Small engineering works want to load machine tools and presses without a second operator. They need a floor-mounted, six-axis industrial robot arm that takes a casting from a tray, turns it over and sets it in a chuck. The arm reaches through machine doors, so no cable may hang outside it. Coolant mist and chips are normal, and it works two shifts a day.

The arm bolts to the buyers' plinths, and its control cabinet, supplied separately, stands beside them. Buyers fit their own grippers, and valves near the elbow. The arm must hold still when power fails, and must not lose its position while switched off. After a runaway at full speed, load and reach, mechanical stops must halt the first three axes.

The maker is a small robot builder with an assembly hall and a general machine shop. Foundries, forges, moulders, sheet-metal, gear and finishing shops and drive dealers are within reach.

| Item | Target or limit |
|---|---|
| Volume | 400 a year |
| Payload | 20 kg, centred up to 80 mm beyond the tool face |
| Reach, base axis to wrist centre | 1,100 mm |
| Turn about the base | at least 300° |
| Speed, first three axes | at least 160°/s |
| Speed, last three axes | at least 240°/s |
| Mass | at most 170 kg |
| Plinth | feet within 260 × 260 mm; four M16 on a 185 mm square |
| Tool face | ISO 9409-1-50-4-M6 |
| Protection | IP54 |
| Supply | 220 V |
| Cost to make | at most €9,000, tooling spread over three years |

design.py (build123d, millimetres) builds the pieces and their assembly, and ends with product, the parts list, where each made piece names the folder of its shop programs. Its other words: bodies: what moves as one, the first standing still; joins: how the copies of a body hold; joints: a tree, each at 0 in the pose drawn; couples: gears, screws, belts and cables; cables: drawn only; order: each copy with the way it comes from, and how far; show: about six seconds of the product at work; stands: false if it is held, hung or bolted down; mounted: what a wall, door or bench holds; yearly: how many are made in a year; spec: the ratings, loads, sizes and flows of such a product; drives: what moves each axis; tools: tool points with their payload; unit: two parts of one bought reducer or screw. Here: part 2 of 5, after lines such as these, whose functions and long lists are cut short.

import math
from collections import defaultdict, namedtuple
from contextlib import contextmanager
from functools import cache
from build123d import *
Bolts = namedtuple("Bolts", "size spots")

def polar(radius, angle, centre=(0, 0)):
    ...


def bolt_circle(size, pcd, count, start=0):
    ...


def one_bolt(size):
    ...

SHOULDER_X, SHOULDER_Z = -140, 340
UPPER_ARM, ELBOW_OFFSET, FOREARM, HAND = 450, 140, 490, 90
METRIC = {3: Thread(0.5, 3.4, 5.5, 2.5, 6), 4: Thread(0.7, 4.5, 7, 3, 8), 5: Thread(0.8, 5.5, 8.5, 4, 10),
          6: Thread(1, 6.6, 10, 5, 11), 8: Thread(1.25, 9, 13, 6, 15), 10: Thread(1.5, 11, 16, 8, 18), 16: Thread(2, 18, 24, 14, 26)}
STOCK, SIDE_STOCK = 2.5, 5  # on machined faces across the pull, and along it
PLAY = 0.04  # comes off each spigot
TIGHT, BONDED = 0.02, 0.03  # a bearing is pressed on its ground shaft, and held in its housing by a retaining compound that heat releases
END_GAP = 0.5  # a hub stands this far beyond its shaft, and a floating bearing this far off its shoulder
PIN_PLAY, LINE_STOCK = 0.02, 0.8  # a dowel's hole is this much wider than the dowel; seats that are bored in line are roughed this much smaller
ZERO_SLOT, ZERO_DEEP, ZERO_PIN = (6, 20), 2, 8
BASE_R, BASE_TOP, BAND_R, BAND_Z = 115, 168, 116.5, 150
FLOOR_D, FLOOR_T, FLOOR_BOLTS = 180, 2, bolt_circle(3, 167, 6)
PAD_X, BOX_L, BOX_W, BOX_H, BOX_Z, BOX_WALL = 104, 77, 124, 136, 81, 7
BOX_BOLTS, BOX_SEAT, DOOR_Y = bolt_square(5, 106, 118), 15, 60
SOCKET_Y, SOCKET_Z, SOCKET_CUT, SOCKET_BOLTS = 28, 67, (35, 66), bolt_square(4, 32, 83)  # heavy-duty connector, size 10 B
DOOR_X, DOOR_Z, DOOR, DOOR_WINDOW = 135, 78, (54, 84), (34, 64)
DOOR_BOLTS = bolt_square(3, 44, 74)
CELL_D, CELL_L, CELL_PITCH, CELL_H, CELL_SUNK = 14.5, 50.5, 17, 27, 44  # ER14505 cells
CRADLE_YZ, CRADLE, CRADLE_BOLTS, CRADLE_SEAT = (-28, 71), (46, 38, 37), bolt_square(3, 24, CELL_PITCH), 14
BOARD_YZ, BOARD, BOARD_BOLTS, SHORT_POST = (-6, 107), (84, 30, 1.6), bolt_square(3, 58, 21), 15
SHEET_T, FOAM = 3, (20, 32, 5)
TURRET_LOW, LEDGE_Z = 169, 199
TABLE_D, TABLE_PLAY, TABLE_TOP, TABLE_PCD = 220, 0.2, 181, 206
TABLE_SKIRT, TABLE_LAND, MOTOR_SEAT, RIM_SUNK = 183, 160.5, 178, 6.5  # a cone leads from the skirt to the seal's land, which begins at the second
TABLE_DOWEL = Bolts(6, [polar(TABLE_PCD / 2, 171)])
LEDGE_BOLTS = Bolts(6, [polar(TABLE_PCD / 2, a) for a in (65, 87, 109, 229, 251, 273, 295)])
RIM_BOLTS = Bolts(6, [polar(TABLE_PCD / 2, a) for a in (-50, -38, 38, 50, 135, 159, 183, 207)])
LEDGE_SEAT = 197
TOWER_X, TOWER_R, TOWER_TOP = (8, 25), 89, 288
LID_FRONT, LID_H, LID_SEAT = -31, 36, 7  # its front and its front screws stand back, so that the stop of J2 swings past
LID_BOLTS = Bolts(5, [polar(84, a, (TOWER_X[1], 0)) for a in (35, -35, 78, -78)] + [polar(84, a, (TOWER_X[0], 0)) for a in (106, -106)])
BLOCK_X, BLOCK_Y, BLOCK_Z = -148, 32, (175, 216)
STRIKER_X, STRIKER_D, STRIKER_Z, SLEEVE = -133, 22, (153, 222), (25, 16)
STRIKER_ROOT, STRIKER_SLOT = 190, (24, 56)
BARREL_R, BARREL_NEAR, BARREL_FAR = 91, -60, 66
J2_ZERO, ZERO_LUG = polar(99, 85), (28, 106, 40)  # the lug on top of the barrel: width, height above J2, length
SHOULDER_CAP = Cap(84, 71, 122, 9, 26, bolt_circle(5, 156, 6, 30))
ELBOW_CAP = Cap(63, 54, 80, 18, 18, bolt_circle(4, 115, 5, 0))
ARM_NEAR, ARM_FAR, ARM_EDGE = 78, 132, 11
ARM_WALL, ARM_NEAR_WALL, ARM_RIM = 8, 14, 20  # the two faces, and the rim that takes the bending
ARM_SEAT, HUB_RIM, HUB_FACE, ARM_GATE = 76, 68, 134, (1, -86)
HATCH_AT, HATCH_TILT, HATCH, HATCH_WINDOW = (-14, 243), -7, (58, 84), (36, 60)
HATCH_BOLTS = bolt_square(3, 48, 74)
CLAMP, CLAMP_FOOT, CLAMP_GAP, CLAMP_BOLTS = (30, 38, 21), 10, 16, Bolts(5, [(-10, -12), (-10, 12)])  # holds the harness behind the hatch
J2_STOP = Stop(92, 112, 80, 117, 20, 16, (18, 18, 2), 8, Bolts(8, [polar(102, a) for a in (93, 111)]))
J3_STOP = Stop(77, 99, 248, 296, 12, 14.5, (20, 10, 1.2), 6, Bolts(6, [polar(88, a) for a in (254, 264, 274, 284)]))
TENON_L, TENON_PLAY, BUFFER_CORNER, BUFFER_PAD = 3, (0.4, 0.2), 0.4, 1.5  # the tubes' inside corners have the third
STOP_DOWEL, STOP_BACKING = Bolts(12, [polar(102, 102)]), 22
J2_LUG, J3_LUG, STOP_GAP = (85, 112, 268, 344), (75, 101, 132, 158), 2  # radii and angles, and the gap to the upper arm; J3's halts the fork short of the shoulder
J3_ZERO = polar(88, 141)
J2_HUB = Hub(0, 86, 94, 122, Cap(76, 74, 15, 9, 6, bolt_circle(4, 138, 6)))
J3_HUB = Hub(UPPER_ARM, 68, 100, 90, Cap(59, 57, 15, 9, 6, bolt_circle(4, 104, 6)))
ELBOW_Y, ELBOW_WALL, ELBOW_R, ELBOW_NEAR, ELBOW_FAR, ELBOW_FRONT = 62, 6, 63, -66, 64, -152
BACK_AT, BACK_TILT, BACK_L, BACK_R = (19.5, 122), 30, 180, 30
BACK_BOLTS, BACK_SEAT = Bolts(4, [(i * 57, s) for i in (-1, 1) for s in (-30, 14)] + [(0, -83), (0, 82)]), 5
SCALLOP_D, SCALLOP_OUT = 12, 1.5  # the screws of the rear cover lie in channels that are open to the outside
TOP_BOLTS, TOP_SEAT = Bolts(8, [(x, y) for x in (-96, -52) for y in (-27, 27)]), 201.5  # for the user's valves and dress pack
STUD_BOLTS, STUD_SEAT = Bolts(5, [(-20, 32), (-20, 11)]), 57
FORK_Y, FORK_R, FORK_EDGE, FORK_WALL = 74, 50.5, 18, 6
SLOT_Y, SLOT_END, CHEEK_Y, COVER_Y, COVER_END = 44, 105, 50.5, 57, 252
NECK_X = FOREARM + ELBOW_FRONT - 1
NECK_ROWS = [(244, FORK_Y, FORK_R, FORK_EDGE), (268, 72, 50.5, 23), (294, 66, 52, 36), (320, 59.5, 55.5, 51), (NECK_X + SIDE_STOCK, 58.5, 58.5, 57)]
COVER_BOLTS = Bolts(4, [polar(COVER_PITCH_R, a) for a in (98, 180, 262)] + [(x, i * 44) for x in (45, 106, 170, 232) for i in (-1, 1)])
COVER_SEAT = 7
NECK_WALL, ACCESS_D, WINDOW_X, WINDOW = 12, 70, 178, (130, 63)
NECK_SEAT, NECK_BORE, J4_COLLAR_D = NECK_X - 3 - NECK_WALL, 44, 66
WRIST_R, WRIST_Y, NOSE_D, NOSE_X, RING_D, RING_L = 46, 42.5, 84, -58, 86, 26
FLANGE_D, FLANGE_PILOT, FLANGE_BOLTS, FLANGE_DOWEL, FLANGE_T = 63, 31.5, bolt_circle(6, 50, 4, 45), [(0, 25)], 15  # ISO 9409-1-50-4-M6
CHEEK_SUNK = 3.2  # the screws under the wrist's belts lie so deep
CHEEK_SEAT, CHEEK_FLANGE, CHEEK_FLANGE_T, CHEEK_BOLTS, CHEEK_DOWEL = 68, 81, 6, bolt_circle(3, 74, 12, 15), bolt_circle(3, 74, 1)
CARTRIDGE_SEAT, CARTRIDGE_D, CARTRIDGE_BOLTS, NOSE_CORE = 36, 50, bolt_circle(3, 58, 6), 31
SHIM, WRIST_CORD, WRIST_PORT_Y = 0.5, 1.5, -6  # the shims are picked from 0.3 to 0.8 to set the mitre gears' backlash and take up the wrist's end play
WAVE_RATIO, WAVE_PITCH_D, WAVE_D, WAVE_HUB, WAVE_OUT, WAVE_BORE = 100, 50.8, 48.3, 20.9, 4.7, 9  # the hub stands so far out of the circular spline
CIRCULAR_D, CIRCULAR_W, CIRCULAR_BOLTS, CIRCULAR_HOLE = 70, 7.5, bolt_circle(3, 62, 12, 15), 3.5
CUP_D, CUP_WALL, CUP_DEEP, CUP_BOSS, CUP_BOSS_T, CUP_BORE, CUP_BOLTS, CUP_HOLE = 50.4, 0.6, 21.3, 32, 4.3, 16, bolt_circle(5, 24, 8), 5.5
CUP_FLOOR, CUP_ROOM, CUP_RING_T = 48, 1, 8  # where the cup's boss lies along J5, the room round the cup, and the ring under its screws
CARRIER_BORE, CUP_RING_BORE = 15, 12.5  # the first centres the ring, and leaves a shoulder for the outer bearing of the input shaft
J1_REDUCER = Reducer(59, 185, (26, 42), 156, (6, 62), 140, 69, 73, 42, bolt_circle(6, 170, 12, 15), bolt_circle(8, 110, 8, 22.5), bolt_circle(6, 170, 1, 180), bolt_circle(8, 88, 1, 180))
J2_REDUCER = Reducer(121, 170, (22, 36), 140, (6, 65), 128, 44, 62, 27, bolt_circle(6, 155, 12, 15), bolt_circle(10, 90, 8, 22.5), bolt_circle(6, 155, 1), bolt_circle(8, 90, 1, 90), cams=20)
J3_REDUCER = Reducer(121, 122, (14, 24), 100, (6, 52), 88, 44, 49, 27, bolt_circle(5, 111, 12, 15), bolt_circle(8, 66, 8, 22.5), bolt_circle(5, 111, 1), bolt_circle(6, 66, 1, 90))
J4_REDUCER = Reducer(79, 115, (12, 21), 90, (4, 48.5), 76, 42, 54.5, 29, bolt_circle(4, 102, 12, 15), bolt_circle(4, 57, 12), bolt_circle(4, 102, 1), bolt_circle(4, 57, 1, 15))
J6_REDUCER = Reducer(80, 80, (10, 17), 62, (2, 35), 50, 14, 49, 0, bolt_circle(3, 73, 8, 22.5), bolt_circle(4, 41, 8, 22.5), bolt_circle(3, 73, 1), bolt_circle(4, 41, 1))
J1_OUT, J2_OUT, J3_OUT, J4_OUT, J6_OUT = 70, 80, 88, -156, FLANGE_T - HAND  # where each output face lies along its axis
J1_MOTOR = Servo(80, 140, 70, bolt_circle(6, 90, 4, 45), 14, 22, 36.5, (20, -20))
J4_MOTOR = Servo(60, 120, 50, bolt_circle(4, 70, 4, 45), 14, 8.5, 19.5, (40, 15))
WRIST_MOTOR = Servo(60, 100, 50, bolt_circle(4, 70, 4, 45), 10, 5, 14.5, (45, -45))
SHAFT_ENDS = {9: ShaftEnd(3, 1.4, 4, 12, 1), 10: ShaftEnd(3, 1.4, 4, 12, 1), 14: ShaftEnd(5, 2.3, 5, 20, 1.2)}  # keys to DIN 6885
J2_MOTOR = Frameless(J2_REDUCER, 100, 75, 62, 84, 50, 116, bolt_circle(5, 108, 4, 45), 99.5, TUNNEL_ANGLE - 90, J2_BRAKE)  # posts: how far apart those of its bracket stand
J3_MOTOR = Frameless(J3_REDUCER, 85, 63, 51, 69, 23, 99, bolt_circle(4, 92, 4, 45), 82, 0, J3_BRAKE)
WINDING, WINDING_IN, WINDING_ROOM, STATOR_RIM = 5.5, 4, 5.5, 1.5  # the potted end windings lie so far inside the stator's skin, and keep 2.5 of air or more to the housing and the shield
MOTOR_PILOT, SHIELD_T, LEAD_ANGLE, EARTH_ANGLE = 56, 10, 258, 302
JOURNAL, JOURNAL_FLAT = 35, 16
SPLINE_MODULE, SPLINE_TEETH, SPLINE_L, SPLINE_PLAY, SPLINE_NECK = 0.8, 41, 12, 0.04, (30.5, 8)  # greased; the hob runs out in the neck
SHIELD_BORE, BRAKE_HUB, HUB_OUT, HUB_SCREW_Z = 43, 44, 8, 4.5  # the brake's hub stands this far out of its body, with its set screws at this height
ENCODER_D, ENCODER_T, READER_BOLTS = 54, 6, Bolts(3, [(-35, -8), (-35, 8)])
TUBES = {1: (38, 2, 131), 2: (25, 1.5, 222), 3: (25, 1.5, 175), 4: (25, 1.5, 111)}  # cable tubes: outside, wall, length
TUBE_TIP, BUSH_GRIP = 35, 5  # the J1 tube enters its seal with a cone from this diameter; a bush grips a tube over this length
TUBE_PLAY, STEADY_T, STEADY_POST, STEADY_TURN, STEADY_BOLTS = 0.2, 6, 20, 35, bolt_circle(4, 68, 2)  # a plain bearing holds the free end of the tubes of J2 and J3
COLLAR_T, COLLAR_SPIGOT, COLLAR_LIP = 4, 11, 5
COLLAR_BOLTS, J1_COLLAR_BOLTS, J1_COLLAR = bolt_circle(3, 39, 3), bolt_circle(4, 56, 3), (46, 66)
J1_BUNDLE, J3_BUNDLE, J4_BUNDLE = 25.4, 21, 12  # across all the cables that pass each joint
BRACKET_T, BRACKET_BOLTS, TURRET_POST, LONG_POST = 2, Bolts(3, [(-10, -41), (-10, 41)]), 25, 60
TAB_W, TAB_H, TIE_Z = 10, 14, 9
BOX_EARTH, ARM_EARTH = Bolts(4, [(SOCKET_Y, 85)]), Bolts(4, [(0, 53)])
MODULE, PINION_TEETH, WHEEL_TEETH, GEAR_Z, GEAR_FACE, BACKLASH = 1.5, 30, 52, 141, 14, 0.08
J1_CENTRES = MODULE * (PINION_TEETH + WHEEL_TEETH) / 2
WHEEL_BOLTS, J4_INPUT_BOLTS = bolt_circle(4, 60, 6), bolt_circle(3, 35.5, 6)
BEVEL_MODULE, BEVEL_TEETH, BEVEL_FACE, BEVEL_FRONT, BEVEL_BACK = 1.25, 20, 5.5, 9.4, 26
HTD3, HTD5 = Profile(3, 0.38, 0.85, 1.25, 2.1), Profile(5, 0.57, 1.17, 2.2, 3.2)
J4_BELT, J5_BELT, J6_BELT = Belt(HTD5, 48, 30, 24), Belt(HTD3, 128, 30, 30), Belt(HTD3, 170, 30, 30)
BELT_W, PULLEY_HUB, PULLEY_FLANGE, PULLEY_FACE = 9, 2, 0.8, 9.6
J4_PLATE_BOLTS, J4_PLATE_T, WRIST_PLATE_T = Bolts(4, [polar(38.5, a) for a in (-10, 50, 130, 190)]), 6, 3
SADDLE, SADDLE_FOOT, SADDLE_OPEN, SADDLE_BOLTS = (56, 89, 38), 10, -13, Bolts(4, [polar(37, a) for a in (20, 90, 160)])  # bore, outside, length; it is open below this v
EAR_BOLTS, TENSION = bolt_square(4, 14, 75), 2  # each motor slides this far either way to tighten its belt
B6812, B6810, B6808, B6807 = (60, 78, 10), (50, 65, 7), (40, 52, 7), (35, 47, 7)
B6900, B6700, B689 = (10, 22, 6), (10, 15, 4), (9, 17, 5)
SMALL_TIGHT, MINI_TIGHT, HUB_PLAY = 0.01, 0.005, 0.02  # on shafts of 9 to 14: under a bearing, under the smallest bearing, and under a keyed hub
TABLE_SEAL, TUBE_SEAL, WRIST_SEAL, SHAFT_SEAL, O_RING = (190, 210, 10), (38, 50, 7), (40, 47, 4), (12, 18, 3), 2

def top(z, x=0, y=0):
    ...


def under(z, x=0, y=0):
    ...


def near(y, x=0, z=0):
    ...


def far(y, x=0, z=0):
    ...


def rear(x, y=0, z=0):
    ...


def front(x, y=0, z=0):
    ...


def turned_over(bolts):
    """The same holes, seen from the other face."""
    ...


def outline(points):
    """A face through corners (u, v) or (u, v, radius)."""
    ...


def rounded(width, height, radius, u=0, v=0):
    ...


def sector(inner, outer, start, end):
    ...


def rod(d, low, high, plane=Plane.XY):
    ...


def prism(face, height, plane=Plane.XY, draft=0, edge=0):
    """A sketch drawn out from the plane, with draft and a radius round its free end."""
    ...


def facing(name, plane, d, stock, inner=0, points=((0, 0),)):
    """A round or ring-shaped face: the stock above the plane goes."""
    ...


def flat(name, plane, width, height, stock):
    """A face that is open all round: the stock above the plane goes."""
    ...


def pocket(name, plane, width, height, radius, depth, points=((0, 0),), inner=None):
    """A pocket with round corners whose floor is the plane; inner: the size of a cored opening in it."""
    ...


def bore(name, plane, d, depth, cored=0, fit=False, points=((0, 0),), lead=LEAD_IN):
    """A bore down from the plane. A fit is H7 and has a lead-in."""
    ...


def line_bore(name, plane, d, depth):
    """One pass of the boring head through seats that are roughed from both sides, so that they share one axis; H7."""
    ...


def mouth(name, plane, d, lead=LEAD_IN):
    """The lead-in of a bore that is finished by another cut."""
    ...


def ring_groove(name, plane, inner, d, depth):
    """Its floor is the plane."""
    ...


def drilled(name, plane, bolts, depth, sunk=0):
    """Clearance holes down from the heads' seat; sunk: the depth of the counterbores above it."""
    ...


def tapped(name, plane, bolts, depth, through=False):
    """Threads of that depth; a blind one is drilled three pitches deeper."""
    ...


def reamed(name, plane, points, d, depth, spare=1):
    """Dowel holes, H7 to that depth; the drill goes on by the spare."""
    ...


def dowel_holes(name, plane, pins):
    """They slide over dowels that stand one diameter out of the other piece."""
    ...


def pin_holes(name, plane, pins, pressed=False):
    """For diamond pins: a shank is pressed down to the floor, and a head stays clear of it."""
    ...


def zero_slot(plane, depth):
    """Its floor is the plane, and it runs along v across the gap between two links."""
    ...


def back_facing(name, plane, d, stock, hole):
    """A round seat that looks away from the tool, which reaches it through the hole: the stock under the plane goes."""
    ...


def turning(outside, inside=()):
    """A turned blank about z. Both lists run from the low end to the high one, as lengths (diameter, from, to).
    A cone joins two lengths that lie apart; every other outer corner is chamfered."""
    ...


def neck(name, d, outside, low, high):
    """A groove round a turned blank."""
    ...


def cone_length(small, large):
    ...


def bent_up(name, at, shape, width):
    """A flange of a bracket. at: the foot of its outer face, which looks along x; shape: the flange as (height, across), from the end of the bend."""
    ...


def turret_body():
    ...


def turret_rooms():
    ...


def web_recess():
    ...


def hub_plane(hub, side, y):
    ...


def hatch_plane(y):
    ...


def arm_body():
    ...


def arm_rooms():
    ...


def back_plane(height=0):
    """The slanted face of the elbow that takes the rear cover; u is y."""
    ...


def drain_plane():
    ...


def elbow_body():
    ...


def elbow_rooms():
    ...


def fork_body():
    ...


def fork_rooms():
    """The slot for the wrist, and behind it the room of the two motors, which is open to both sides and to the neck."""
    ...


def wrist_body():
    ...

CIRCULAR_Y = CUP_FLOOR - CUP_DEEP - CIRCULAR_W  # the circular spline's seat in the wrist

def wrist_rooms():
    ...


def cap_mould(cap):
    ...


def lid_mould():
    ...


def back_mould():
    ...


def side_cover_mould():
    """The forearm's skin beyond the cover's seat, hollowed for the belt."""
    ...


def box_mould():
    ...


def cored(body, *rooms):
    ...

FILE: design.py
def make_turret():
    gear, seat = J2_REDUCER, J2_OUT - J2_REDUCER.flange_z[1]
    with BuildPart() as turret:
        cored(turret_body(), turret_rooms(), web_recess())
        facing("underside", under(TURRET_LOW), 2 * BASE_R + 2, SIDE_STOCK + 1, 120)
        bore("seat on the turntable", under(TURRET_LOW), TABLE_D, TABLE_TOP - TURRET_LOW, 120, fit=True)
        tapped("rim screws", under(TABLE_TOP), turned_over(RIM_BOLTS), 12)
        dowel_holes("turntable dowel", under(TABLE_TOP), turned_over(TABLE_DOWEL))
        pocket("slot for the striker to bend in", under(STRIKER_ROOT, STRIKER_X), *STRIKER_SLOT, 7, STRIKER_ROOT - BLOCK_Z[0] + 1)
        reamed("seat of the striker", under(STRIKER_ROOT, STRIKER_X), [(0, 0)], STRIKER_D, STRIKER_Z[1] - STRIKER_ROOT, spare=0)
        pocket("seat of the lid", top(TOWER_TOP, LID_FRONT - 1 + 80), 160, 2 * TOWER_R + 12, 10, SIDE_STOCK + 1, inner=(64, 70))
        tapped("lid screws", top(TOWER_TOP), LID_BOLTS, 11)
        for name, way in (("near seats on the ledge", -1), ("far seats on the ledge", 1)):
            facing(name, top(LEDGE_SEAT), METRIC[LEDGE_BOLTS.size].sink, 8, points=[(x, y) for x, y in LEDGE_BOLTS.spots if way * y > 0])
        drilled("ledge screws", under(TABLE_TOP), turned_over(LEDGE_BOLTS), LEDGE_Z + 3 - TABLE_TOP)
        facing("end of the barrel", far(BARREL_FAR, SHOULDER_X, SHOULDER_Z), 2 * BARREL_R, ARM_SEAT - BARREL_FAR, gear.body)
        bore("room for the reducer's flange", far(BARREL_FAR, SHOULDER_X, SHOULDER_Z), gear.flange + 1, BARREL_FAR - seat, gear.body - 10)
        bore("seat of the reducer", far(seat, SHOULDER_X, SHOULDER_Z), gear.body, 25, gear.body - 8, fit=True)
        tapped("reducer screws", far(seat, SHOULDER_X, SHOULDER_Z), gear.case_bolts, 13)
        pin_holes("reducer pin", far(seat, SHOULDER_X, SHOULDER_Z), gear.case_pins)
        reamed("zero hole of J2", far(ZERO_LUG[2], SHOULDER_X, SHOULDER_Z), [(J2_ZERO[0], -J2_ZERO[1])], ZERO_PIN, ZERO_LUG[2] + 1)
        zero_slot(far(BASE_R - ZERO_DEEP, 0, TURRET_LOW), 3)
        facing("seat of the cap", near(BARREL_NEAR, SHOULDER_X, SHOULDER_Z), 2 * SHOULDER_CAP.rim + 2, STOCK + 1, 140)
        tapped("cap screws", near(BARREL_NEAR, SHOULDER_X, SHOULDER_Z), SHOULDER_CAP.bolts, 11)
    return turret.part


def make_upper_arm():
    with BuildPart() as arm:
        cored(arm_body(), arm_rooms())
        for hub, gear, out, stop, room in ((J2_HUB, J2_REDUCER, J2_OUT, J2_STOP, J2_REDUCER.body + 2), (J3_HUB, J3_REDUCER, J3_OUT, J3_STOP, J3_REDUCER.flange + 2)):
            bore("room for the reducer", hub_plane(hub, near, HUB_RIM), room, out - 5 - HUB_RIM)
            bore("seat of the reducer", hub_plane(hub, near, out - 5), gear.output, 5, fit=True)
            tapped("stop screws", hub_plane(hub, near, ARM_SEAT), stop.bolts, 2 * stop.bolts.size - 1)
            pin_holes("reducer pin", hub_plane(hub, near, out), gear.output_pins, pressed=True)
            facing("seat of the cover", hub_plane(hub, far, HUB_FACE), 2 * hub.cover.rim + 4, STOCK + 1, hub.opening - 4)
            tapped("cover screws", hub_plane(hub, far, HUB_FACE), hub.cover.bolts, 9)
            facing("seat of the screw heads", hub_plane(hub, far, hub.wall), hub.opening - 4, STOCK + 1)
            bore("seat of the tube collar", hub_plane(hub, far, hub.wall), 31, hub.wall - out, fit=True)
            drilled("reducer screws", hub_plane(hub, far, hub.wall), gear.output_bolts, hub.wall - out)
            tapped("collar screws", hub_plane(hub, far, hub.wall), COLLAR_BOLTS, 7)
            tapped("grease ports", hub_plane(hub, near, out), grease_ports(gear), hub.wall - out, through=True)
        facing("seat of the J2 stop", near(ARM_SEAT), 2 * J2_STOP.outer + 6, 3, 2 * J2_HUB.rim)
        flat("seat of the J3 stop", near(ARM_SEAT, 0, UPPER_ARM - J3_HUB.rim - 17), 92, 32, 3)
        tapped("earth lead", near(J2_OUT), turned_over(ARM_EARTH), J2_HUB.wall - J2_OUT, through=True)
        dowel_holes("stop dowel", near(ARM_SEAT), STOP_DOWEL)
        reamed("zero hole of J3", near(ARM_SEAT, 0, UPPER_ARM), [J3_ZERO], ZERO_PIN, ARM_FAR - ARM_SEAT + 1)
        pocket("where the gate was", far(ARM_NEAR + 16, ARM_GATE[0], ARM_GATE[1] - 11), 64, 25, 11, 34)
        flat("seat of the hatch", hatch_plane(ARM_SEAT), HATCH[0] + 2, HATCH[1] + 2, 3)
        drilled("clamp screws", far(ARM_FAR, *HATCH_AT), CLAMP_BOLTS, ARM_WALL + 1)
        tapped("hatch screws", hatch_plane(ARM_SEAT), HATCH_BOLTS, 8)
    return arm.part


def grease_ports(gear):
    """New grease goes in by one, and drives the old out by the other."""
    return bolt_circle(6, 2 * math.hypot(*gear.output_bolts.spots[0]), 2)


def make_elbow_housing():
    seat = J4_OUT + J4_REDUCER.flange_z[1]
    with BuildPart() as elbow:
        cored(elbow_body(), elbow_rooms())
        facing("seat of the J3 reducer's flange", far(ELBOW_FAR), 2 * ELBOW_R + 2, STOCK + 1, 90)
        bore("seat of the J3 reducer", far(ELBOW_FAR), J3_REDUCER.body, 31, 94, fit=True)
        tapped("J3 reducer screws", far(ELBOW_FAR), J3_REDUCER.case_bolts, 12)
        pin_holes("J3 reducer pin", far(ELBOW_FAR), J3_REDUCER.case_pins)
        facing("end of the lug", far(ARM_SEAT - STOP_GAP, *J3_ZERO), 62, STOCK + 1)
        reamed("zero hole of J3", far(ARM_SEAT - STOP_GAP, *J3_ZERO), [(0, 0)], ZERO_PIN, 10)
        zero_slot(Plane((ELBOW_FRONT, ELBOW_Y - ZERO_DEEP + 0.5, ELBOW_OFFSET), (0, 0, 1), (0, 1, 0)), 2.5)
        facing("seat of the cap", near(ELBOW_NEAR), 2 * ELBOW_R + 2, STOCK + 1, 100)
        tapped("cap screws", near(ELBOW_NEAR), ELBOW_CAP.bolts, 9)
        facing("front", front(ELBOW_FRONT, 0, ELBOW_OFFSET), 2 * ELBOW_Y + 36, SIDE_STOCK + 1, 108)
        bore("room for the J4 reducer's flange", front(ELBOW_FRONT, 0, ELBOW_OFFSET), J4_REDUCER.flange + 1, seat - ELBOW_FRONT, 83)
        bore("seat of the J4 reducer", front(seat, 0, ELBOW_OFFSET), J4_REDUCER.body, 29, 84, fit=True)
        tapped("J4 reducer screws", front(seat, 0, ELBOW_OFFSET), J4_REDUCER.case_bolts, 13)
        pin_holes("J4 reducer pin", front(seat, 0, ELBOW_OFFSET), J4_REDUCER.case_pins)
        tapped("drain", drain_plane(), one_bolt(6), 13, through=True)
        flat("seat of the rear cover", back_plane(), 2 * ELBOW_Y + 2, BACK_L + 6, SIDE_STOCK + 1)
        tapped("cover screws", back_plane(), BACK_BOLTS, 7.5)
        facing("seats on top", top(TOP_SEAT), 16, 4, points=TOP_BOLTS.spots)
        tapped("threads on top", top(TOP_SEAT), TOP_BOLTS, 14.5, through=True)
    return elbow.part


def centres(belt):
    """The distance between the pulleys that the belt's length gives."""
    pitch = belt.profile.pitch
    spread, free = (belt.driven - belt.driver) * pitch / (2 * math.pi), (belt.teeth - (belt.driven + belt.driver) / 2) * pitch
    return (free + math.sqrt(free ** 2 - 8 * spread ** 2)) / 4


def make_forearm():
    with BuildPart() as fork:
        cored(fork_body(), fork_rooms())
        for side, way, belt in ((far, 1, J5_BELT), (near, -1, J6_BELT)):
            pocket("seat of the cover", side(way * COVER_Y, COVER_END - 160), 320, 2 * FORK_R + 22, 10, FORK_Y - COVER_Y + 1)
            pocket("belt pocket", side(way * CHEEK_Y, 122), 244, 77, 8, COVER_Y - CHEEK_Y)
            pocket("room for the motor plate", side(way * CHEEK_Y, centres(belt)), 32, 86, 4, COVER_Y - CHEEK_Y)
            bore("room for the flange", side(way * COVER_Y), CHEEK_FLANGE + 1, COVER_Y - CHEEK_Y)
            bore("seat of J5, rough", side(way * CHEEK_Y), CHEEK_SEAT - LINE_STOCK, CHEEK_Y - SLOT_Y + STOCK + 0.5)
            mouth("seat of J5", side(way * CHEEK_Y), CHEEK_SEAT)
            tapped("flange screws", side(way * CHEEK_Y), CHEEK_BOLTS, CHEEK_Y - SLOT_Y + 0.5, through=True)
            tapped("motor plate screws", side(way * CHEEK_Y, centres(belt)), EAR_BOLTS, 8.5)
            tapped("cover screws", side(way * COVER_Y), COVER_BOLTS, 8.5)
        line_bore("both seats of J5", far(CHEEK_Y), CHEEK_SEAT, 2 * CHEEK_Y + 0.5)
        dowel_holes("flange dowel", far(CHEEK_Y), CHEEK_DOWEL)
        length = SLOT_END + FORK_R + SLOT_Y + 0.5
        for side, way in ((top, -1), (under, 1)):
            pocket("slot for the wrist", side(way * 0.5, SLOT_END - length / 2), length, 2 * SLOT_Y, SLOT_Y, FORK_R + 2, inner=(length - 2 * STOCK, 2 * (SLOT_Y - STOCK)))
        zero_slot(top(FORK_R - ZERO_DEEP - 1, 0, SLOT_Y), 3)
        zero_slot(Plane((NECK_X, NECK_ROWS[-1][1] - ZERO_DEEP, 0), (0, 0, 1), (0, 1, 0)), 4)
        facing("end of the neck", rear(NECK_X), 124, SIDE_STOCK + 1, 28)
        bore("seat on the J4 reducer", rear(NECK_X), J4_REDUCER.output, 3, 28, fit=True)
        bore("seat of the tube collar", rear(NECK_X - 3), NECK_BORE, NECK_WALL + STOCK + 0.5, 28, fit=True)
        back_facing("face for the tube collar", rear(NECK_SEAT), J4_COLLAR_D + 2, STOCK + 1, NECK_BORE)
        pin_holes("reducer pin", rear(NECK_X - 3), J4_REDUCER.output_pins, pressed=True)
        drilled("reducer screws", rear(NECK_X - 3), J4_REDUCER.output_bolts, NECK_WALL + 0.5)
    return fork.part


def wrist_ports():
    """Strain wave grease goes into the chamber of the J5 reducer and the mitre gears by the lower port, until it shows at the upper one."""
    return top(WRIST_R, 0, WRIST_PORT_Y), under(-WRIST_R, 0, WRIST_PORT_Y)


def make_wrist_body():
    seat, nose = CARTRIDGE_SEAT - SHIM, NOSE_X + SHIM
    with BuildPart() as wrist:
        cored(wrist_body(), wrist_rooms())
        facing("drive side", far(WRIST_Y), 2 * WRIST_R + 2, SIDE_STOCK + 1, 62)
        bore("seat of the J5 bearing", far(WRIST_Y), B6812[1] + BONDED, B6812[2], 62, fit=True)
        bore("seat of the circular spline", far(WRIST_Y - B6812[2]), CIRCULAR_D + PLAY / 2, WRIST_Y - B6812[2] - CIRCULAR_Y, 42, fit=True)
        bore("seat of the cartridge, in line", far(CIRCULAR_Y), CARTRIDGE_D, CIRCULAR_Y + seat + 1, 42, fit=True, lead=1.5)  # the lead-in clears the flexing rim of the cup
        tapped("circular spline screws", far(CIRCULAR_Y), CIRCULAR_BOLTS, 7.5)
        facing("bearing side", near(-WRIST_Y), 2 * WRIST_R + 2, SIDE_STOCK + 1, 42)
        bore("room for the cartridge's flange", near(-WRIST_Y), 67, WRIST_Y - seat, 42)
        mouth("seat of the cartridge", near(-seat), CARTRIDGE_D, 1.4 * WRIST_CORD)  # the O-ring lies in the lead-in
        tapped("cartridge screws", near(-seat), CARTRIDGE_BOLTS, 8)
        facing("end of the nose", front(nose), NOSE_D + 2, SIDE_STOCK + 1, 54)
        bore("seat of the J6 reducer", front(nose), J6_REDUCER.body, 18, NOSE_CORE - 2, fit=True)
        tapped("nose screws", front(nose), J6_REDUCER.case_bolts, 9)
        pin_holes("nose pin", front(nose), J6_REDUCER.case_pins)
        for port in wrist_ports():
            tapped("grease port", port, one_bolt(6), WRIST_R - CARTRIDGE_D / 2 + 0.5, through=True)
        zero_slot(top(WRIST_R - ZERO_DEEP, 0, WRIST_Y), 3)
    return wrist.part


def cap_piece(cap):
    with BuildPart() as piece:
        cored(*cap_mould(cap))
        facing("rim", under(0), 2 * cap.rim + 3, STOCK + 1, 2 * cap.rim - 36)
        facing("screw seats", top(cap.seat), METRIC[cap.bolts.size].sink, cap.length - cap.seat, points=cap.bolts.spots)
        drilled("screw holes", under(0), turned_over(cap.bolts), cap.seat)
    return piece.part


def make_shoulder_cap():
    return cap_piece(SHOULDER_CAP)


def make_elbow_cap():
    return cap_piece(ELBOW_CAP)


def make_lower_hub_cover():
    return cap_piece(J2_HUB.cover)


def make_upper_hub_cover():
    return cap_piece(J3_HUB.cover)


def make_turret_lid():
    with BuildPart() as lid:
        cored(*lid_mould())
        flat("rim", under(0, 38), 160, 2 * TOWER_R + 4, STOCK + 1)
        facing("screw seats", top(LID_SEAT), METRIC[LID_BOLTS.size].sink, LID_H - LID_SEAT, points=LID_BOLTS.spots)
        drilled("screw holes", under(0), LID_BOLTS, LID_SEAT)
    return lid.part


def make_rear_cover():
    with BuildPart() as cover:
        cored(*back_mould())
        flat("rim", under(0), 2 * ELBOW_Y + 4, BACK_L + 4, STOCK + 1)
        facing("screw seats", top(BACK_SEAT), SCALLOP_D, STUD_SEAT - BACK_SEAT, points=[(u + math.copysign(SCALLOP_OUT, u), v) if u else (0, v + math.copysign(SCALLOP_OUT, v)) for u, v in BACK_BOLTS.spots])
        drilled("screw holes", under(0), turned_over(BACK_BOLTS), BACK_SEAT)
        facing("studs", top(STUD_SEAT), 14, STOCK + 1, points=STUD_BOLTS.spots)
        tapped("stud threads", top(STUD_SEAT), STUD_BOLTS, 9.5)
    return cover.part


def make_forearm_cover():
    with BuildPart() as cover:
        cored(*side_cover_mould())
        flat("rim", near(COVER_Y, (COVER_END - FORK_R) / 2), COVER_END + FORK_R + 4, 2 * FORK_R + 4, STOCK + 1)
        facing("screw seats", far(COVER_Y + COVER_SEAT), METRIC[COVER_BOLTS.size].sink, FORK_Y - COVER_Y - COVER_SEAT, points=COVER_BOLTS.spots)
        drilled("screw holes", near(COVER_Y), COVER_BOLTS, COVER_SEAT)
    return cover.part


def door_plane(y):
    """The near side of the connector box, in the box's own frame; u is the robot's x."""
    return Plane((-y, DOOR_Z - BOX_Z, DOOR_X - PAD_X), (0, 0, 1), (-1, 0, 0))

def make_connector_box():
    with BuildPart() as box:
        cored(*box_mould())
        flat("rim", under(0), BOX_W + 4, BOX_H + 4, STOCK + 1)
        drilled("screw holes", under(0), BOX_BOLTS, BOX_SEAT)
        flat("back", top(BOX_L), BOX_W + 4, BOX_H + 4, STOCK)
        facing("screw seats", top(BOX_SEAT), METRIC[BOX_BOLTS.size].sink, BOX_L - BOX_SEAT, points=BOX_BOLTS.spots)
        sockets = [(way * SOCKET_Y, SOCKET_Z - BOX_Z) for way in (-1, 1)]
        pocket("cut-outs for the sockets", top(BOX_L - BOX_WALL), *SOCKET_CUT, 4, BOX_WALL, sockets)
        tapped("socket screws", top(BOX_L), Bolts(4, [(x + u, y + v) for x, y in sockets for u, v in SOCKET_BOLTS.spots]), BOX_WALL + 1)
        flat("side", door_plane(DOOR_Y), 2 * BOX_L, BOX_H + 12, 3)
        pocket("battery window", door_plane(DOOR_Y - BOX_WALL - 1), *DOOR_WINDOW, 6, BOX_WALL + 1)
        tapped("door screws", door_plane(DOOR_Y), DOOR_BOLTS, BOX_WALL + 1, through=True)
    return box.part


# ---- Turned pieces
TABLE_FOOT = J1_OUT + J1_REDUCER.flange_z[1]
TABLE_ROOF = GEAR_Z + GEAR_FACE + 2
TABLE_BEARING = TABLE_ROOF + 1 + B6810[2] + END_GAP  # the floor of the bearing's seat
TABLE_PORTS = bolt_circle(6, 116, 2, 90)  # grease in and out
TURRET_POSTS = Bolts(BRACKET_BOLTS.size, [(u - J1_BUNDLE / 2, v) for u, v in BRACKET_BOLTS.spots])


def make_turntable():
    seat = top(MOTOR_SEAT, J1_CENTRES)
    with BuildPart() as table:
        turning([(TABLE_SKIRT, TABLE_FOOT, TABLE_LAND - cone_length(TABLE_SKIRT, TABLE_SEAL[0])), (TABLE_SEAL[0], TABLE_LAND, TURRET_LOW), (TABLE_D - TABLE_PLAY, TURRET_LOW, TABLE_TOP)],
                [(J1_REDUCER.body, TABLE_FOOT, TABLE_ROOF), (B6810[1] + BONDED, TABLE_ROOF, TABLE_BEARING), (B6810[1] - 5, TABLE_BEARING, TABLE_BEARING + 1), (TUBE_SEAL[1], TABLE_BEARING + 1, TABLE_TOP)])
        tapped("reducer screws", under(TABLE_FOOT), J1_REDUCER.case_bolts, 13)
        pin_holes("reducer pin", under(TABLE_FOOT), J1_REDUCER.case_pins)
        pocket("seat of the motor", seat, J1_MOTOR.side + 2, J1_MOTOR.side + 2, 12, TABLE_TOP - MOTOR_SEAT)
        bore("pilot of the motor", seat, J1_MOTOR.pilot, 3.5, fit=True)
        bore("way for the pinion", seat.offset(-3.5), MODULE * (PINION_TEETH + 2) + 2, MOTOR_SEAT - 3.5 - GEAR_Z + 3)
        tapped("inner motor screws", seat, Bolts(6, [at for at in J1_MOTOR.bolts.spots if at[0] < 0]), 11)
        tapped("outer motor screws", seat, Bolts(6, [at for at in J1_MOTOR.bolts.spots if at[0] > 0]), MOTOR_SEAT - TURRET_LOW, through=True)
        tapped("ledge screws", top(TABLE_TOP), LEDGE_BOLTS, TABLE_TOP - TURRET_LOW, through=True)
        drilled("rim screws", top(TABLE_TOP), RIM_BOLTS, TABLE_TOP - TURRET_LOW)
        facing("seats of the rim screws", under(TURRET_LOW + RIM_SUNK), METRIC[RIM_BOLTS.size].sink, RIM_SUNK, points=turned_over(RIM_BOLTS).spots)
        reamed("turret dowel", top(TABLE_TOP), TABLE_DOWEL.spots, TABLE_DOWEL.size, TABLE_DOWEL.size)
        tapped("grease ports", top(TABLE_TOP), TABLE_PORTS, TABLE_TOP - TABLE_ROOF, through=True)
        tapped("posts", top(TABLE_TOP), TURRET_POSTS, 7)
    return table.part


def tooth_half_angle(radius, module, teeth, backlash):
    """Half the angle that an involute tooth of 20 degrees takes up at that radius."""
    involute = lambda a: math.tan(a) - a
    base = module * teeth / 2 * math.cos(math.radians(20))
    return math.degrees((math.pi / 2 - backlash / module) / teeth + involute(math.radians(20)) - involute(math.acos(min(base / radius, 1))))


def tooth_gaps(teeth, low, high, module=MODULE, backlash=BACKLASH):
    """The gaps of a spur gear or spline; a tooth stands on +x."""
    root, tip = module * (teeth / 2 - 1.25), module * (teeth / 2 + 1.1)
    start = max(root + 0.35 * module, module * teeth / 2 * math.cos(math.radians(20)))
    gap = lambda r: 180 / teeth - tooth_half_angle(r, module, teeth, backlash)
    flanks = [[polar(r, way * gap(r)) for r in (start, (start + tip) / 2, tip)] for way in (1, -1)]
    edges = [Edge.make_three_point_arc(*flank) for flank in flanks] + [Edge.make_line(flanks[0][2], flanks[1][2])]
    bottom = [flanks[0][0], polar(root + 0.1 * module, 0.85 * gap(start)), polar(root, 0.4 * gap(start))]
    edges += [Edge.make_three_point_arc(*[(x, way * y) for x, y in bottom]) for way in (1, -1)] + [Edge.make_line(bottom[2], (bottom[2][0], -bottom[2][1]))]
    cutter = Solid.extrude(top(low - 0.2) * Face(Wire(edges)), (0, 0, high - low + 0.4))
    return [cutter.rotate(Axis.Z, (k + 0.5) * 360 / teeth) for k in range(teeth)]


def hobbed(*sizes):
    add(tooth_gaps(*sizes), mode=Mode.SUBTRACT)


def keyed_bore(d, low, high):
    end = SHAFT_ENDS[d]
    return rod(d, low, high).fuse(prism(rounded(d / 2 + end.keyway, end.key, 0, (d / 2 + end.keyway) / 2), high - low, top(low)))


def make_centre_gear():
    seat = J1_OUT + J1_REDUCER.input_z - GEAR_Z
    with BuildPart() as gear:
        turning([(MODULE * (WHEEL_TEETH + 2), 0, GEAR_FACE), (B6810[0] + 2, GEAR_FACE, GEAR_FACE + 3), (B6810[0] + TIGHT, GEAR_FACE + 3, GEAR_FACE + 3 + B6810[2])],
                [(J1_REDUCER.input + PLAY, 0, seat), (J1_REDUCER.bore, seat, GEAR_FACE + 3 + B6810[2])])
        drilled("screws", top(GEAR_FACE - 4.5), WHEEL_BOLTS, GEAR_FACE - 4.5 - seat, 7.5)
        hobbed(WHEEL_TEETH, 0, GEAR_FACE)
    return gear.part


def make_pinion():
    with BuildPart() as pinion:
        turning([(MODULE * (PINION_TEETH + 2), 0, GEAR_FACE + 1)], [(J1_MOTOR.shaft, 0, GEAR_FACE + 1)])
        add(keyed_bore(J1_MOTOR.shaft, 0, GEAR_FACE + 1), mode=Mode.SUBTRACT)
        hobbed(PINION_TEETH, 0, GEAR_FACE + 1)
    return pinion.part


def housing_end(motor):
    return motor.stack_z + motor.stack + WINDING + WINDING_ROOM


def spline_z(gear):
    """Where the rotor shaft's spline begins and ends."""
    high = gear.body_z[1] - SPLINE_NECK[1]
    return high - SPLINE_L, high


def wall_circle(motor):
    return 2 * math.hypot(*motor.ties.spots[0])


def shield_bolts(motor):
    """They keep the cartridge together while the tie screws are out."""
    return bolt_circle(3, wall_circle(motor), 3)


def earth_bolt(motor):
    return bolt_circle(4, wall_circle(motor), 1, EARTH_ANGLE)


def bracket_posts(motor, way=-1):
    """Those of the motor's bracket; with the other way, those of the shoulder's plate."""
    return Bolts(BRACKET_BOLTS.size, [(i * motor.posts / 2, way * (J3_BUNDLE / 2 - BRACKET_BOLTS.spots[0][0])) for i in (-1, 1)])


def lead_plane(motor, z):
    """Where the stator's leads leave, through the rim of the housing; u is outward."""
    return Plane((*polar(wall_circle(motor) / 2, LEAD_ANGLE), z), polar(1, LEAD_ANGLE) + (0,), (0, 0, 1))


def motor_housing(motor):
    foot, end = motor.reducer.body_z[1], housing_end(motor)
    floor, half = foot + B6807[2], (end - foot) / 2 + 1
    with BuildPart() as housing:
        turning([(MOTOR_PILOT - PLAY, foot - 2, foot), (motor.housing, foot, end)],
                [(SHIELD_BORE, foot - 2, foot), (B6807[1] + BONDED, foot, floor), (motor.stator - 2 * STATOR_RIM, floor, motor.stack_z), (motor.stator + 0.05, motor.stack_z, end)])
        drilled("tie screws, from the front", under(foot), motor.ties, half)
        drilled("tie screws, from the back", top(end), motor.ties, half)
        tapped("shield screws", top(end), shield_bolts(motor), 8)
        tapped("earth screw", top(end), earth_bolt(motor), 10)
        pocket("notch for the leads", lead_plane(motor, end - WINDING_ROOM - WINDING), 20, 12, 3, WINDING_ROOM + WINDING)
    return housing.part


def rotor_shaft(motor):
    foot, end, (low, high) = motor.reducer.body_z[1], housing_end(motor), spline_z(motor.reducer)
    tail, collar, tip = SHIELD_T + motor.brake.thick + HUB_OUT + ENCODER_T + 1, motor.stack_z - 5, SPLINE_MODULE * (SPLINE_TEETH + 2)
    with BuildPart() as shaft:
        turning([(tip, low, foot), (JOURNAL + TIGHT, foot, foot + B6807[2]), (JOURNAL + 3, foot + B6807[2], collar), (motor.rotor + 4, collar, motor.stack_z - 2),
                 (motor.rotor - 0.03, motor.stack_z - 2, motor.stack_z + motor.stack + 3), (JOURNAL + 3, motor.stack_z + motor.stack + 3, end - 1), (JOURNAL + TIGHT, end - 1, end + 6),
                 (JOURNAL - HUB_PLAY, end + 6, end + tail)], [(motor.reducer.bore, low, end + tail)])
        neck("neck for the hob", SPLINE_NECK[0], tip + 1, high, foot)
        hobbed(SPLINE_TEETH, low, high, SPLINE_MODULE, SPLINE_PLAY)
        pocket("flat for the brake", rear(JOURNAL_FLAT - HUB_PLAY, 0, end + SHIELD_T + 24), 40, 48, 4, 2)
    return shaft.part


def end_shield(motor, *posts):
    shoulder = B6807[2] - 1 + END_GAP
    with BuildPart() as shield:
        turning([(motor.stator, -1.5, 0), (motor.housing, 0, SHIELD_T)], [(B6807[1] + BONDED, -1.5, shoulder), (SHIELD_BORE, shoulder, SHIELD_T)])
        for name, bolts in (("tie screws", motor.ties), ("shield screws", shield_bolts(motor)), ("earth screw", earth_bolt(motor))):
            drilled(name, top(SHIELD_T), bolts, SHIELD_T)
        tapped("brake screws", top(SHIELD_T), motor.brake.bolts, SHIELD_T + 1.5, through=True)
        for pair in posts:
            tapped("posts", top(SHIELD_T), pair, SHIELD_T, through=True)
        pocket("notch for the leads", lead_plane(motor, -2), 16, 12, 3, SHIELD_T + 2)
    return shield.part


def make_j2_motor_housing():
    return motor_housing(J2_MOTOR)


def make_j3_motor_housing():
    return motor_housing(J3_MOTOR)


def make_j2_rotor_shaft():
    return rotor_shaft(J2_MOTOR)


def make_j3_rotor_shaft():
    return rotor_shaft(J3_MOTOR)


def make_j2_end_shield():
    return end_shield(J2_MOTOR, bracket_posts(J2_MOTOR), bracket_posts(J2_MOTOR, 1))


def make_j3_end_shield():
    return end_shield(J3_MOTOR, bracket_posts(J3_MOTOR))


def tube_collar(tube, spigot, flange, bolts):
    """Holds a cable tube by its end, and a bush in its lip; z = 0 is the face that it lies on."""
    (d, wall, _), seat = tube, COLLAR_T - COLLAR_LIP
    with BuildPart() as collar:
        turning([(spigot - PLAY, -COLLAR_SPIGOT, 0), (flange, 0, COLLAR_T)], [(d + 0.15, -COLLAR_SPIGOT, seat), (d - wall, seat, COLLAR_T)])
        drilled("screws", top(COLLAR_T), bolts, COLLAR_T)
    return collar.part


def make_j1_tube_collar():
    return tube_collar(TUBES[1], *J1_COLLAR, J1_COLLAR_BOLTS)


def make_hub_tube_collar():
    return tube_collar(TUBES[2], 31, 47, COLLAR_BOLTS)


def make_j4_tube_collar():
    return tube_collar(TUBES[4], NECK_BORE, J4_COLLAR_D, J4_REDUCER.output_bolts)


def cable_tube(d, wall, length):
    with BuildPart() as tube:
        with BuildSketch():
            Circle(d / 2)
            Circle(d / 2 - wall, mode=Mode.SUBTRACT)
        extrude(amount=length)
    return tube.part


def make_j1_cable_tube():
    d = TUBES[1][0]
    with BuildPart() as tube:
        add(cable_tube(*TUBES[1]))
        chamfer(tube.faces().sort_by(Axis.Z)[-1].outer_wire().edges(), (d - TUBE_TIP) / 2, cone_length(TUBE_TIP, d), reference=tube.faces().sort_by(Axis.Z)[-1])
    return tube.part


def make_j2_cable_tube():
    return cable_tube(*TUBES[2])


def make_j3_cable_tube():
    return cable_tube(*TUBES[3])


def make_j4_cable_tube():
    return cable_tube(*TUBES[4])


def pulley_radius(profile, teeth):
    return teeth * profile.pitch / (2 * math.pi) - profile.land


def pulley_grooves(profile, teeth, low, high):
    """The round-bottomed grooves of a toothed pulley; one lies on +x."""
    groove = prism(rounded(8, profile.groove, profile.groove / 2, pulley_radius(profile, teeth) - profile.depth + 4), high - low, top(low))
    return [groove.rotate(Axis.Z, k * 360 / teeth) for k in range(teeth)]


J4_PLATE_X = J4_OUT + J4_REDUCER.body_z[1] + SADDLE[2]
J4_BELT_X = J4_PLATE_X + J4_PLATE_T - J4_MOTOR.shoulder - PULLEY_HUB - PULLEY_FLANGE - PULLEY_FACE / 2
J4_PULLEY_L = round(J4_BELT_X + 5 - J4_OUT - J4_REDUCER.input_z)


def make_j4_hollow_pulley():
    teeth_z = J4_PULLEY_L - 10.5
    with BuildPart() as pulley:
        turning([(51, -3, teeth_z), (round(2 * pulley_radius(HTD5, J4_BELT.driven), 2), teeth_z, J4_PULLEY_L)], [(J4_REDUCER.input + PLAY, -3, 0), (J4_REDUCER.bore, 0, J4_PULLEY_L)])
        drilled("screws", top(J4_PULLEY_L), J4_INPUT_BOLTS, J4_PULLEY_L)
        add(pulley_grooves(HTD5, J4_BELT.driven, teeth_z, J4_PULLEY_L), mode=Mode.SUBTRACT)
    return pulley.part


def make_j4_motor_saddle():
    """It stands on the reducer's back, round the hollow pulley, and leads the motor's heat through the reducer's case into the elbow: with the plate, about 1.2 W/K."""
    inside, outside, length = SADDLE
    with BuildPart() as saddle:
        turning([(outside, 0, length)], [(inside, 0, length)])
        flat("way for the belt", top(SADDLE_FOOT, 0, SADDLE_OPEN - 25), outside + 2, 50, length - SADDLE_FOOT)
        drilled("reducer screws", top(SADDLE_FOOT + 2), SADDLE_BOLTS, SADDLE_FOOT + 2, length - SADDLE_FOOT - 2)
        tapped("plate screws", top(length), J4_PLATE_BOLTS, 10)
    return saddle.part


CARTRIDGE_L = CHEEK_Y + WRIST_MOTOR.shoulder - BEVEL_BACK
CARTRIDGE_FLOOR = CARTRIDGE_L - B6900[2] - END_GAP  # the floor of the floating bearing's seat
CROSS_END = CHEEK_Y + WRIST_MOTOR.reach
CROSS_KEYS = (BEVEL_FRONT + 7, CROSS_END - 4.6)


def make_bevel_cartridge():
    """The bearing behind the mitre gear takes its thrust; the one under the pulley floats."""
    seat, face = CARTRIDGE_SEAT - BEVEL_BACK, WRIST_Y - BEVEL_BACK
    with BuildPart() as cartridge:
        turning([(CARTRIDGE_D - PLAY, 0, seat), (66, seat, face), (B6808[0] + 3, face, face + 1), (B6808[0] + TIGHT, face + 1, CARTRIDGE_L)],
                [(B6900[1] + BONDED, 0, B6900[2]), (SHAFT_SEAL[1], B6900[2], CARTRIDGE_FLOOR), (B6900[1] + BONDED, CARTRIDGE_FLOOR, CARTRIDGE_L)])
        drilled("screws", top(face - 3.5), CARTRIDGE_BOLTS, face - 3.5 - seat, 3.5)
    return cartridge.part


def make_cross_shaft():
    hub, journal, back = B6900[0] - HUB_PLAY, B6900[0] + SMALL_TIGHT, BEVEL_BACK + CARTRIDGE_L
    with BuildPart() as shaft:
        turning([(hub, BEVEL_FRONT + END_GAP, BEVEL_BACK), (journal, BEVEL_BACK, BEVEL_BACK + B6900[2]), (SHAFT_SEAL[0], BEVEL_BACK + B6900[2], back - B6900[2]),
                 (journal, back - B6900[2], back), (hub, back, CROSS_END)])
        tapped("screw of the pulley", top(CROSS_END), one_bolt(4), 9)
        tapped("screw of the bevel gear", under(BEVEL_FRONT + END_GAP), one_bolt(4), 9)
        pocket("keyseats", rear(B6900[0] / 2 - 1.8), 3, 8, 1.5, 2, [(0, z) for z in CROSS_KEYS])
    return shaft.part


def make_bearing_cap():
    with BuildPart() as cap:
        turning([(CHEEK_SEAT - PLAY, -B6808[2], 0), (CHEEK_FLANGE, 0, CHEEK_FLANGE_T)], [(B6808[1] + BONDED, -B6808[2], SHIM), (WRIST_SEAL[1], SHIM, CHEEK_FLANGE_T)])
        drilled("screws", top(CHEEK_FLANGE_T - CHEEK_SUNK), CHEEK_BOLTS, CHEEK_FLANGE_T - CHEEK_SUNK, CHEEK_SUNK)
    return cap.part


# The next three are measured along J5, from the wrist centre
CUP_RING_Y = CUP_FLOOR - CUP_BOSS_T - CUP_RING_T
WAVE_SHOULDER, WAVE_END = CUP_FLOOR - CUP_DEEP, CIRCULAR_Y - WAVE_OUT
WAVE_KEYS = ((WAVE_BORE, WAVE_SHOULDER - 5), (B689[0], CROSS_KEYS[1]))
J5_INPUT_END = WRIST_MOTOR._replace(shaft=B689[0])  # the input shaft's end carries its pulley as a wrist motor's does


def make_cup_carrier():
    """It holds the cup of the J5 reducer to the fork, and the wrist runs on its sleeve."""
    sleeve, face, room = WRIST_Y - B6812[2], CHEEK_Y + CHEEK_FLANGE_T, CUP_D + 2 * CUP_ROOM
    with BuildPart() as carrier:
        turning([(B6812[0] - BONDED, sleeve, WRIST_Y), (B6812[0] + 5, WRIST_Y, SLOT_Y), (CHEEK_SEAT - PLAY, SLOT_Y, CHEEK_Y), (CHEEK_FLANGE, CHEEK_Y, face)],
                [(room, sleeve, CUP_FLOOR), (CARRIER_BORE, CUP_FLOOR, CHEEK_Y), (B689[1] + BONDED, CHEEK_Y, face)])
        ring_groove("room for the cup's diaphragm", under(CUP_FLOOR + CUP_ROOM), CUP_BOSS, room - 0.4, CUP_ROOM)
        tapped("cup screws", top(face), CUP_BOLTS, face - CUP_FLOOR, through=True)
        drilled("screws", top(face - CHEEK_SUNK), CHEEK_BOLTS, CHEEK_FLANGE_T - CHEEK_SUNK, CHEEK_SUNK)
        pin_holes("diamond pin", under(CHEEK_Y), turned_over(CHEEK_DOWEL), pressed=True)
    return carrier.part


def make_cup_ring():
    """It lies under the cup's screws, centres the cup on the carrier, and holds the inner bearing of the input shaft, which floats."""
    boss_y, neck, end, floor = CUP_RING_Y + CUP_RING_T, CUP_FLOOR - END_GAP, CHEEK_Y - END_GAP, CUP_RING_Y + B6700[2] + END_GAP
    with BuildPart() as piece:
        turning([(CUP_BOSS, CUP_RING_Y, boss_y), (CUP_BORE - HUB_PLAY, boss_y, neck), (CARRIER_BORE - HUB_PLAY, neck, end)],
                [(B6700[1] + BONDED, CUP_RING_Y, floor), (CUP_RING_BORE, floor, end)])
        drilled("screws", under(CUP_RING_Y), CUP_BOLTS, CUP_RING_T)
    return piece.part


def make_j5_input_shaft():
    inner, outer = CUP_RING_Y + B6700[2], CHEEK_Y + B689[2]
    with BuildPart() as shaft:
        turning([(WAVE_BORE - HUB_PLAY, WAVE_END + END_GAP, WAVE_SHOULDER), (B6700[0] - HUB_PLAY, WAVE_SHOULDER, CUP_RING_Y), (B6700[0] + SMALL_TIGHT, CUP_RING_Y, inner),
                 (11.5, inner, CHEEK_Y), (B689[0] + MINI_TIGHT, CHEEK_Y, outer), (B689[0] - HUB_PLAY, outer, CROSS_END)])
        tapped("screw of the pulley", top(CROSS_END), one_bolt(4), 9)
        tapped("screw of the wave generator", under(WAVE_END + END_GAP), one_bolt(4), 9)
        for d, z in WAVE_KEYS:
            pocket("keyseat", rear(d / 2 - 1.8, 0, z), 3, 8, 1.5, 2)
    return shaft.part


RING_SUNK = J6_REDUCER.flange_z[1] - J6_REDUCER.flange_z[0] - 0.5


def make_nose_ring():
    with BuildPart() as ring:
        turning([(RING_D, 0, RING_L)], [(J6_REDUCER.flange + PLAY, 0, RING_SUNK), (FLANGE_D + 1, RING_SUNK, RING_L)])
        drilled("screws", top(RING_L - 4), J6_REDUCER.case_bolts, RING_L - 4 - RING_SUNK, 4)
        zero_slot(top(RING_L - ZERO_DEEP, 0, -RING_D / 2 + 4), ZERO_DEEP)
    return ring.part


def make_tool_flange():
    with BuildPart() as flange:
        turning([(FLANGE_D, -1.5, FLANGE_T)], [(J6_REDUCER.output + PLAY, -1.5, 0), (12, 0, FLANGE_T - 6), (FLANGE_PILOT, FLANGE_T - 6, FLANGE_T)])
        drilled("screws", top(FLANGE_T - 8), J6_REDUCER.output_bolts, FLANGE_T - 8, 8)
        tapped("tool screws", top(FLANGE_T), FLANGE_BOLTS, 9)
        reamed("tool dowel", top(FLANGE_T), FLANGE_DOWEL, 6, 7)
        pin_holes("reducer pin", under(0), turned_over(J6_REDUCER.output_pins), pressed=True)
        zero_slot(top(FLANGE_T - 3, 0, 3 - FLANGE_D / 2 - ZERO_SLOT[1] / 2), 3)
    return flange.part


def make_striker():
    length, root = STRIKER_Z[1] - STRIKER_Z[0], STRIKER_Z[1] - STRIKER_ROOT
    with BuildPart() as striker:
        turning([(STRIKER_D + 0.05, 0, root), (STRIKER_D, root, length)])
        tapped("thread for the puller", top(length), one_bolt(6), 9)
    return striker.part


# ---- Pieces cut from plate and sheet
def plate(shape, thickness, *holes):
    with BuildPart() as piece:
        extrude(Face(shape.outer_wire(), [hole.outer_wire() for hole in holes]), thickness, dir=(0, 0, 1))
    return piece.part


def disc(d, u=0, v=0):
    return Face(Wire.make_circle(d / 2, top(0, u, v)))


def screw_holes(bolts):
    return [disc(METRIC[bolts.size].hole, *at) for at in bolts.spots]


def buffer_seats(stop):
    """Where the two buffers stand on the arc: z runs along the chord to the lug, and x outward."""
    radius, height = (stop.inner + stop.outer) / 2, stop.thick - stop.tube[1] / 2
    return [Plane((*polar(radius, end), height), (*polar(1, end + way * stop.buffer / 2), 0), (*polar(way, end + way * stop.buffer / 2 + 90), 0)) for end, way in ((stop.start, -1), (stop.end, 1))]


def buffer_face(stop):
    """The mitred end of a buffer, under its pad."""
    chord = (stop.inner + stop.outer) * math.sin(math.radians(stop.buffer / 2))
    return Pos(0, 0, chord) * Rot(0, -stop.buffer / 2, 0) * Pos(0, 0, -BUFFER_PAD)


def stop_blank(stop):
    width, _, wall = stop.tube
    with BuildPart() as blank:
        extrude(sector(stop.inner, stop.outer, stop.start - 4, stop.end + 4), stop.thick)
        for seat in buffer_seats(stop):
            add(prism(rounded(2 * width, 3 * stop.thick, 0), 12, seat).cut(prism(rounded(width - 2 * wall - TENON_PLAY[0], 3 * stop.thick, 0), TENON_L, seat)), mode=Mode.SUBTRACT)
    return blank.part


def arc_stop(stop):
    half = stop.tube[1] / 2 - stop.tube[2] - TENON_PLAY[1] / 2
    with BuildPart() as piece:
        add(stop_blank(stop))
        for seat, way in ((seat, way) for seat in buffer_seats(stop) for way in (1, -1)):
            flat("side of a tenon", Plane(seat.origin + seat.z_dir * 10 + (0, 0, way * half), seat.x_dir, (0, 0, way)), 24, 20, 4.5)
        drilled("screws", top(stop.thick - stop.sunk), stop.bolts, stop.thick - stop.sunk, stop.sunk)
        if stop == J2_STOP:
            reamed("dowel", top(stop.thick), STOP_DOWEL.spots, STOP_DOWEL.size, stop.thick + 0.5)
            reamed("zero hole", top(stop.thick), [J2_ZERO], ZERO_PIN, stop.thick + 0.5)
    return piece.part


def make_j2_stop():
    return arc_stop(J2_STOP)


def make_j3_stop():
    return arc_stop(J3_STOP)


def buffer(stop):
    width, height, wall = stop.tube
    with BuildPart() as tube:
        add(plate(rounded(width, height, wall + BUFFER_CORNER), 40, rounded(width - 2 * wall, height - 2 * wall, BUFFER_CORNER)))
        split(bisect_by=Plane(buffer_face(stop)), keep=Keep.BOTTOM)
    return tube.part


def make_j2_buffer():
    return buffer(J2_STOP)


def make_j3_buffer():
    return buffer(J3_STOP)


def buffer_pad(stop):
    width, height, wall = stop.tube
    return plate(rounded(width, height, wall + BUFFER_CORNER), BUFFER_PAD)


def make_j2_buffer_pad():
    return buffer_pad(J2_STOP)


def make_j3_buffer_pad():
    return buffer_pad(J3_STOP)


def steady_blank():
    reach = STEADY_BOLTS.spots[0][0] + 13
    return plate(outline([(reach, 0, 6), (0, 24, 18), (-reach, 0, 6), (0, -24, 18)]), STEADY_T, disc(TUBES[2][0] - 2), *screw_holes(STEADY_BOLTS))


def make_tube_steady():
    with BuildPart() as steady:
        add(steady_blank())
        bore("bearing of the tube", top(STEADY_T), TUBES[2][0] + TUBE_PLAY, STEADY_T + 0.3, TUBES[2][0] - 2, fit=True)
    return steady.part


def make_cartridge_shim():
    return plate(disc(66), SHIM, disc(CARTRIDGE_D + 0.4), *screw_holes(CARTRIDGE_BOLTS))


def make_bearing_shim():
    return plate(disc(B6808[1] - 0.2), SHIM, disc(WRIST_SEAL[1] + 0.4))


def make_nose_shim():
    return plate(disc(J6_REDUCER.flange), SHIM, disc(J6_REDUCER.body + 0.4), *screw_holes(J6_REDUCER.case_bolts), *screw_holes(J6_REDUCER.case_pins))


def make_arm_hatch():
    return plate(rounded(*HATCH, 5), SHEET_T, *screw_holes(HATCH_BOLTS))


def make_battery_door():
    return plate(rounded(*DOOR, 4), SHEET_T, *screw_holes(DOOR_BOLTS))


def make_floor_plate():
    return plate(disc(FLOOR_D), FLOOR_T, *screw_holes(FLOOR_BOLTS))


def make_j4_motor_plate():
    """It forks round the cable tube, so that it comes off with its motor while the harness stays."""
    drop, slot = centres(J4_BELT), METRIC[4].hole
    side = [(31, -drop - 31, 6), (31, -31, 10), (46, -16, 5), (46, 20, 10), (30, 39, 6), (16, 39, 3), (16, -16, 16)]
    return plate(outline(side + [(-u, v, r) for u, v, r in side[::-1]]), J4_PLATE_T, disc(J4_MOTOR.pilot + 0.3, 0, -drop), *[disc(slot, u, v - drop) for u, v in J4_MOTOR.bolts.spots],
                 *[rounded(slot, slot + 2 * TENSION, slot / 2, *at) for at in J4_PLATE_BOLTS.spots])


def make_wrist_motor_plate():
    slot, half = METRIC[4].hole, WRIST_MOTOR.side / 2
    side = [(half, -half, 4), (half, half, 4), (13.5, half, 2), (13.5, 42.5, 4), (-13.5, 42.5, 4), (-13.5, half, 2)]
    return plate(outline(side + [(-u, -v, r) for u, v, r in side]), WRIST_PLATE_T, disc(WRIST_MOTOR.pilot + 0.3), *screw_holes(WRIST_MOTOR.bolts),
                 *[rounded(slot + 2 * TENSION, slot, slot / 2, *at) for at in EAR_BOLTS.spots])


def make_battery_cradle():
    width, height, thick = CRADLE
    with BuildPart() as cradle:
        Box(width, height, thick, align=(Align.CENTER, Align.CENTER, Align.MIN))
        cells = [(way * CELL_PITCH / 2, 0) for way in (-1, 1)]
        bore("beds of the cells", front(-width / 2, 0, CELL_H), CELL_D + 0.25, CELL_SUNK, points=cells)
        facing("screw seats", top(CRADLE_SEAT), METRIC[CRADLE_BOLTS.size].sink, thick - CRADLE_SEAT, points=CRADLE_BOLTS.spots)
        drilled("screws", under(0), CRADLE_BOLTS, CRADLE_SEAT)
    return cradle.part


def make_cable_clamp():
    width, length, thick = CLAMP
    with BuildPart() as clamp:
        Box(width, length, thick, align=(Align.CENTER, Align.CENTER, Align.MAX))
        flat("bed of the harness", top(-CLAMP_GAP, CLAMP_FOOT - width / 2 + 11), 22, length + 2, CLAMP_GAP)
        tapped("screws", top(0), CLAMP_BOLTS, thick, through=True)
    return clamp.part


def make_battery_board():
    return plate(rounded(*BOARD[:2], 2), BOARD[2], *[disc(3.2, *at) for at in BOARD_BOLTS.spots])


def tab_outline(start, end):
    """The tab of a tie bracket along u; its head keeps the tie on."""
    side = [(start, TAB_W / 2), (end - 3, TAB_W / 2), (end - 3, TAB_W / 2 + 2), (end, TAB_W / 2 + 2, 1)]
    return side + [(u, -v, *r) for u, v, *r in side[::-1]]


def mirrored(side):
    """Corners on the side of +u, and back along the other."""
    return side + [(-u, v, *r) for u, v, *r in side[::-1]]


def tie_tab(at):
    bent_up("tab for the tie", at, outline(tab_outline(2 * BRACKET_T, TAB_H)), TAB_W)


def tie_bar():
    (u, v), half = BRACKET_BOLTS.spots[1], 4
    side = [(u - half, v + half, half), (u + half, v + half, half), (u + half, TAB_W / 2, 1), (-2 * BRACKET_T, TAB_W / 2, 0)]
    return plate(outline(side + [(a, -b, r) for a, b, r in side[::-1]]), BRACKET_T, *screw_holes(BRACKET_BOLTS))
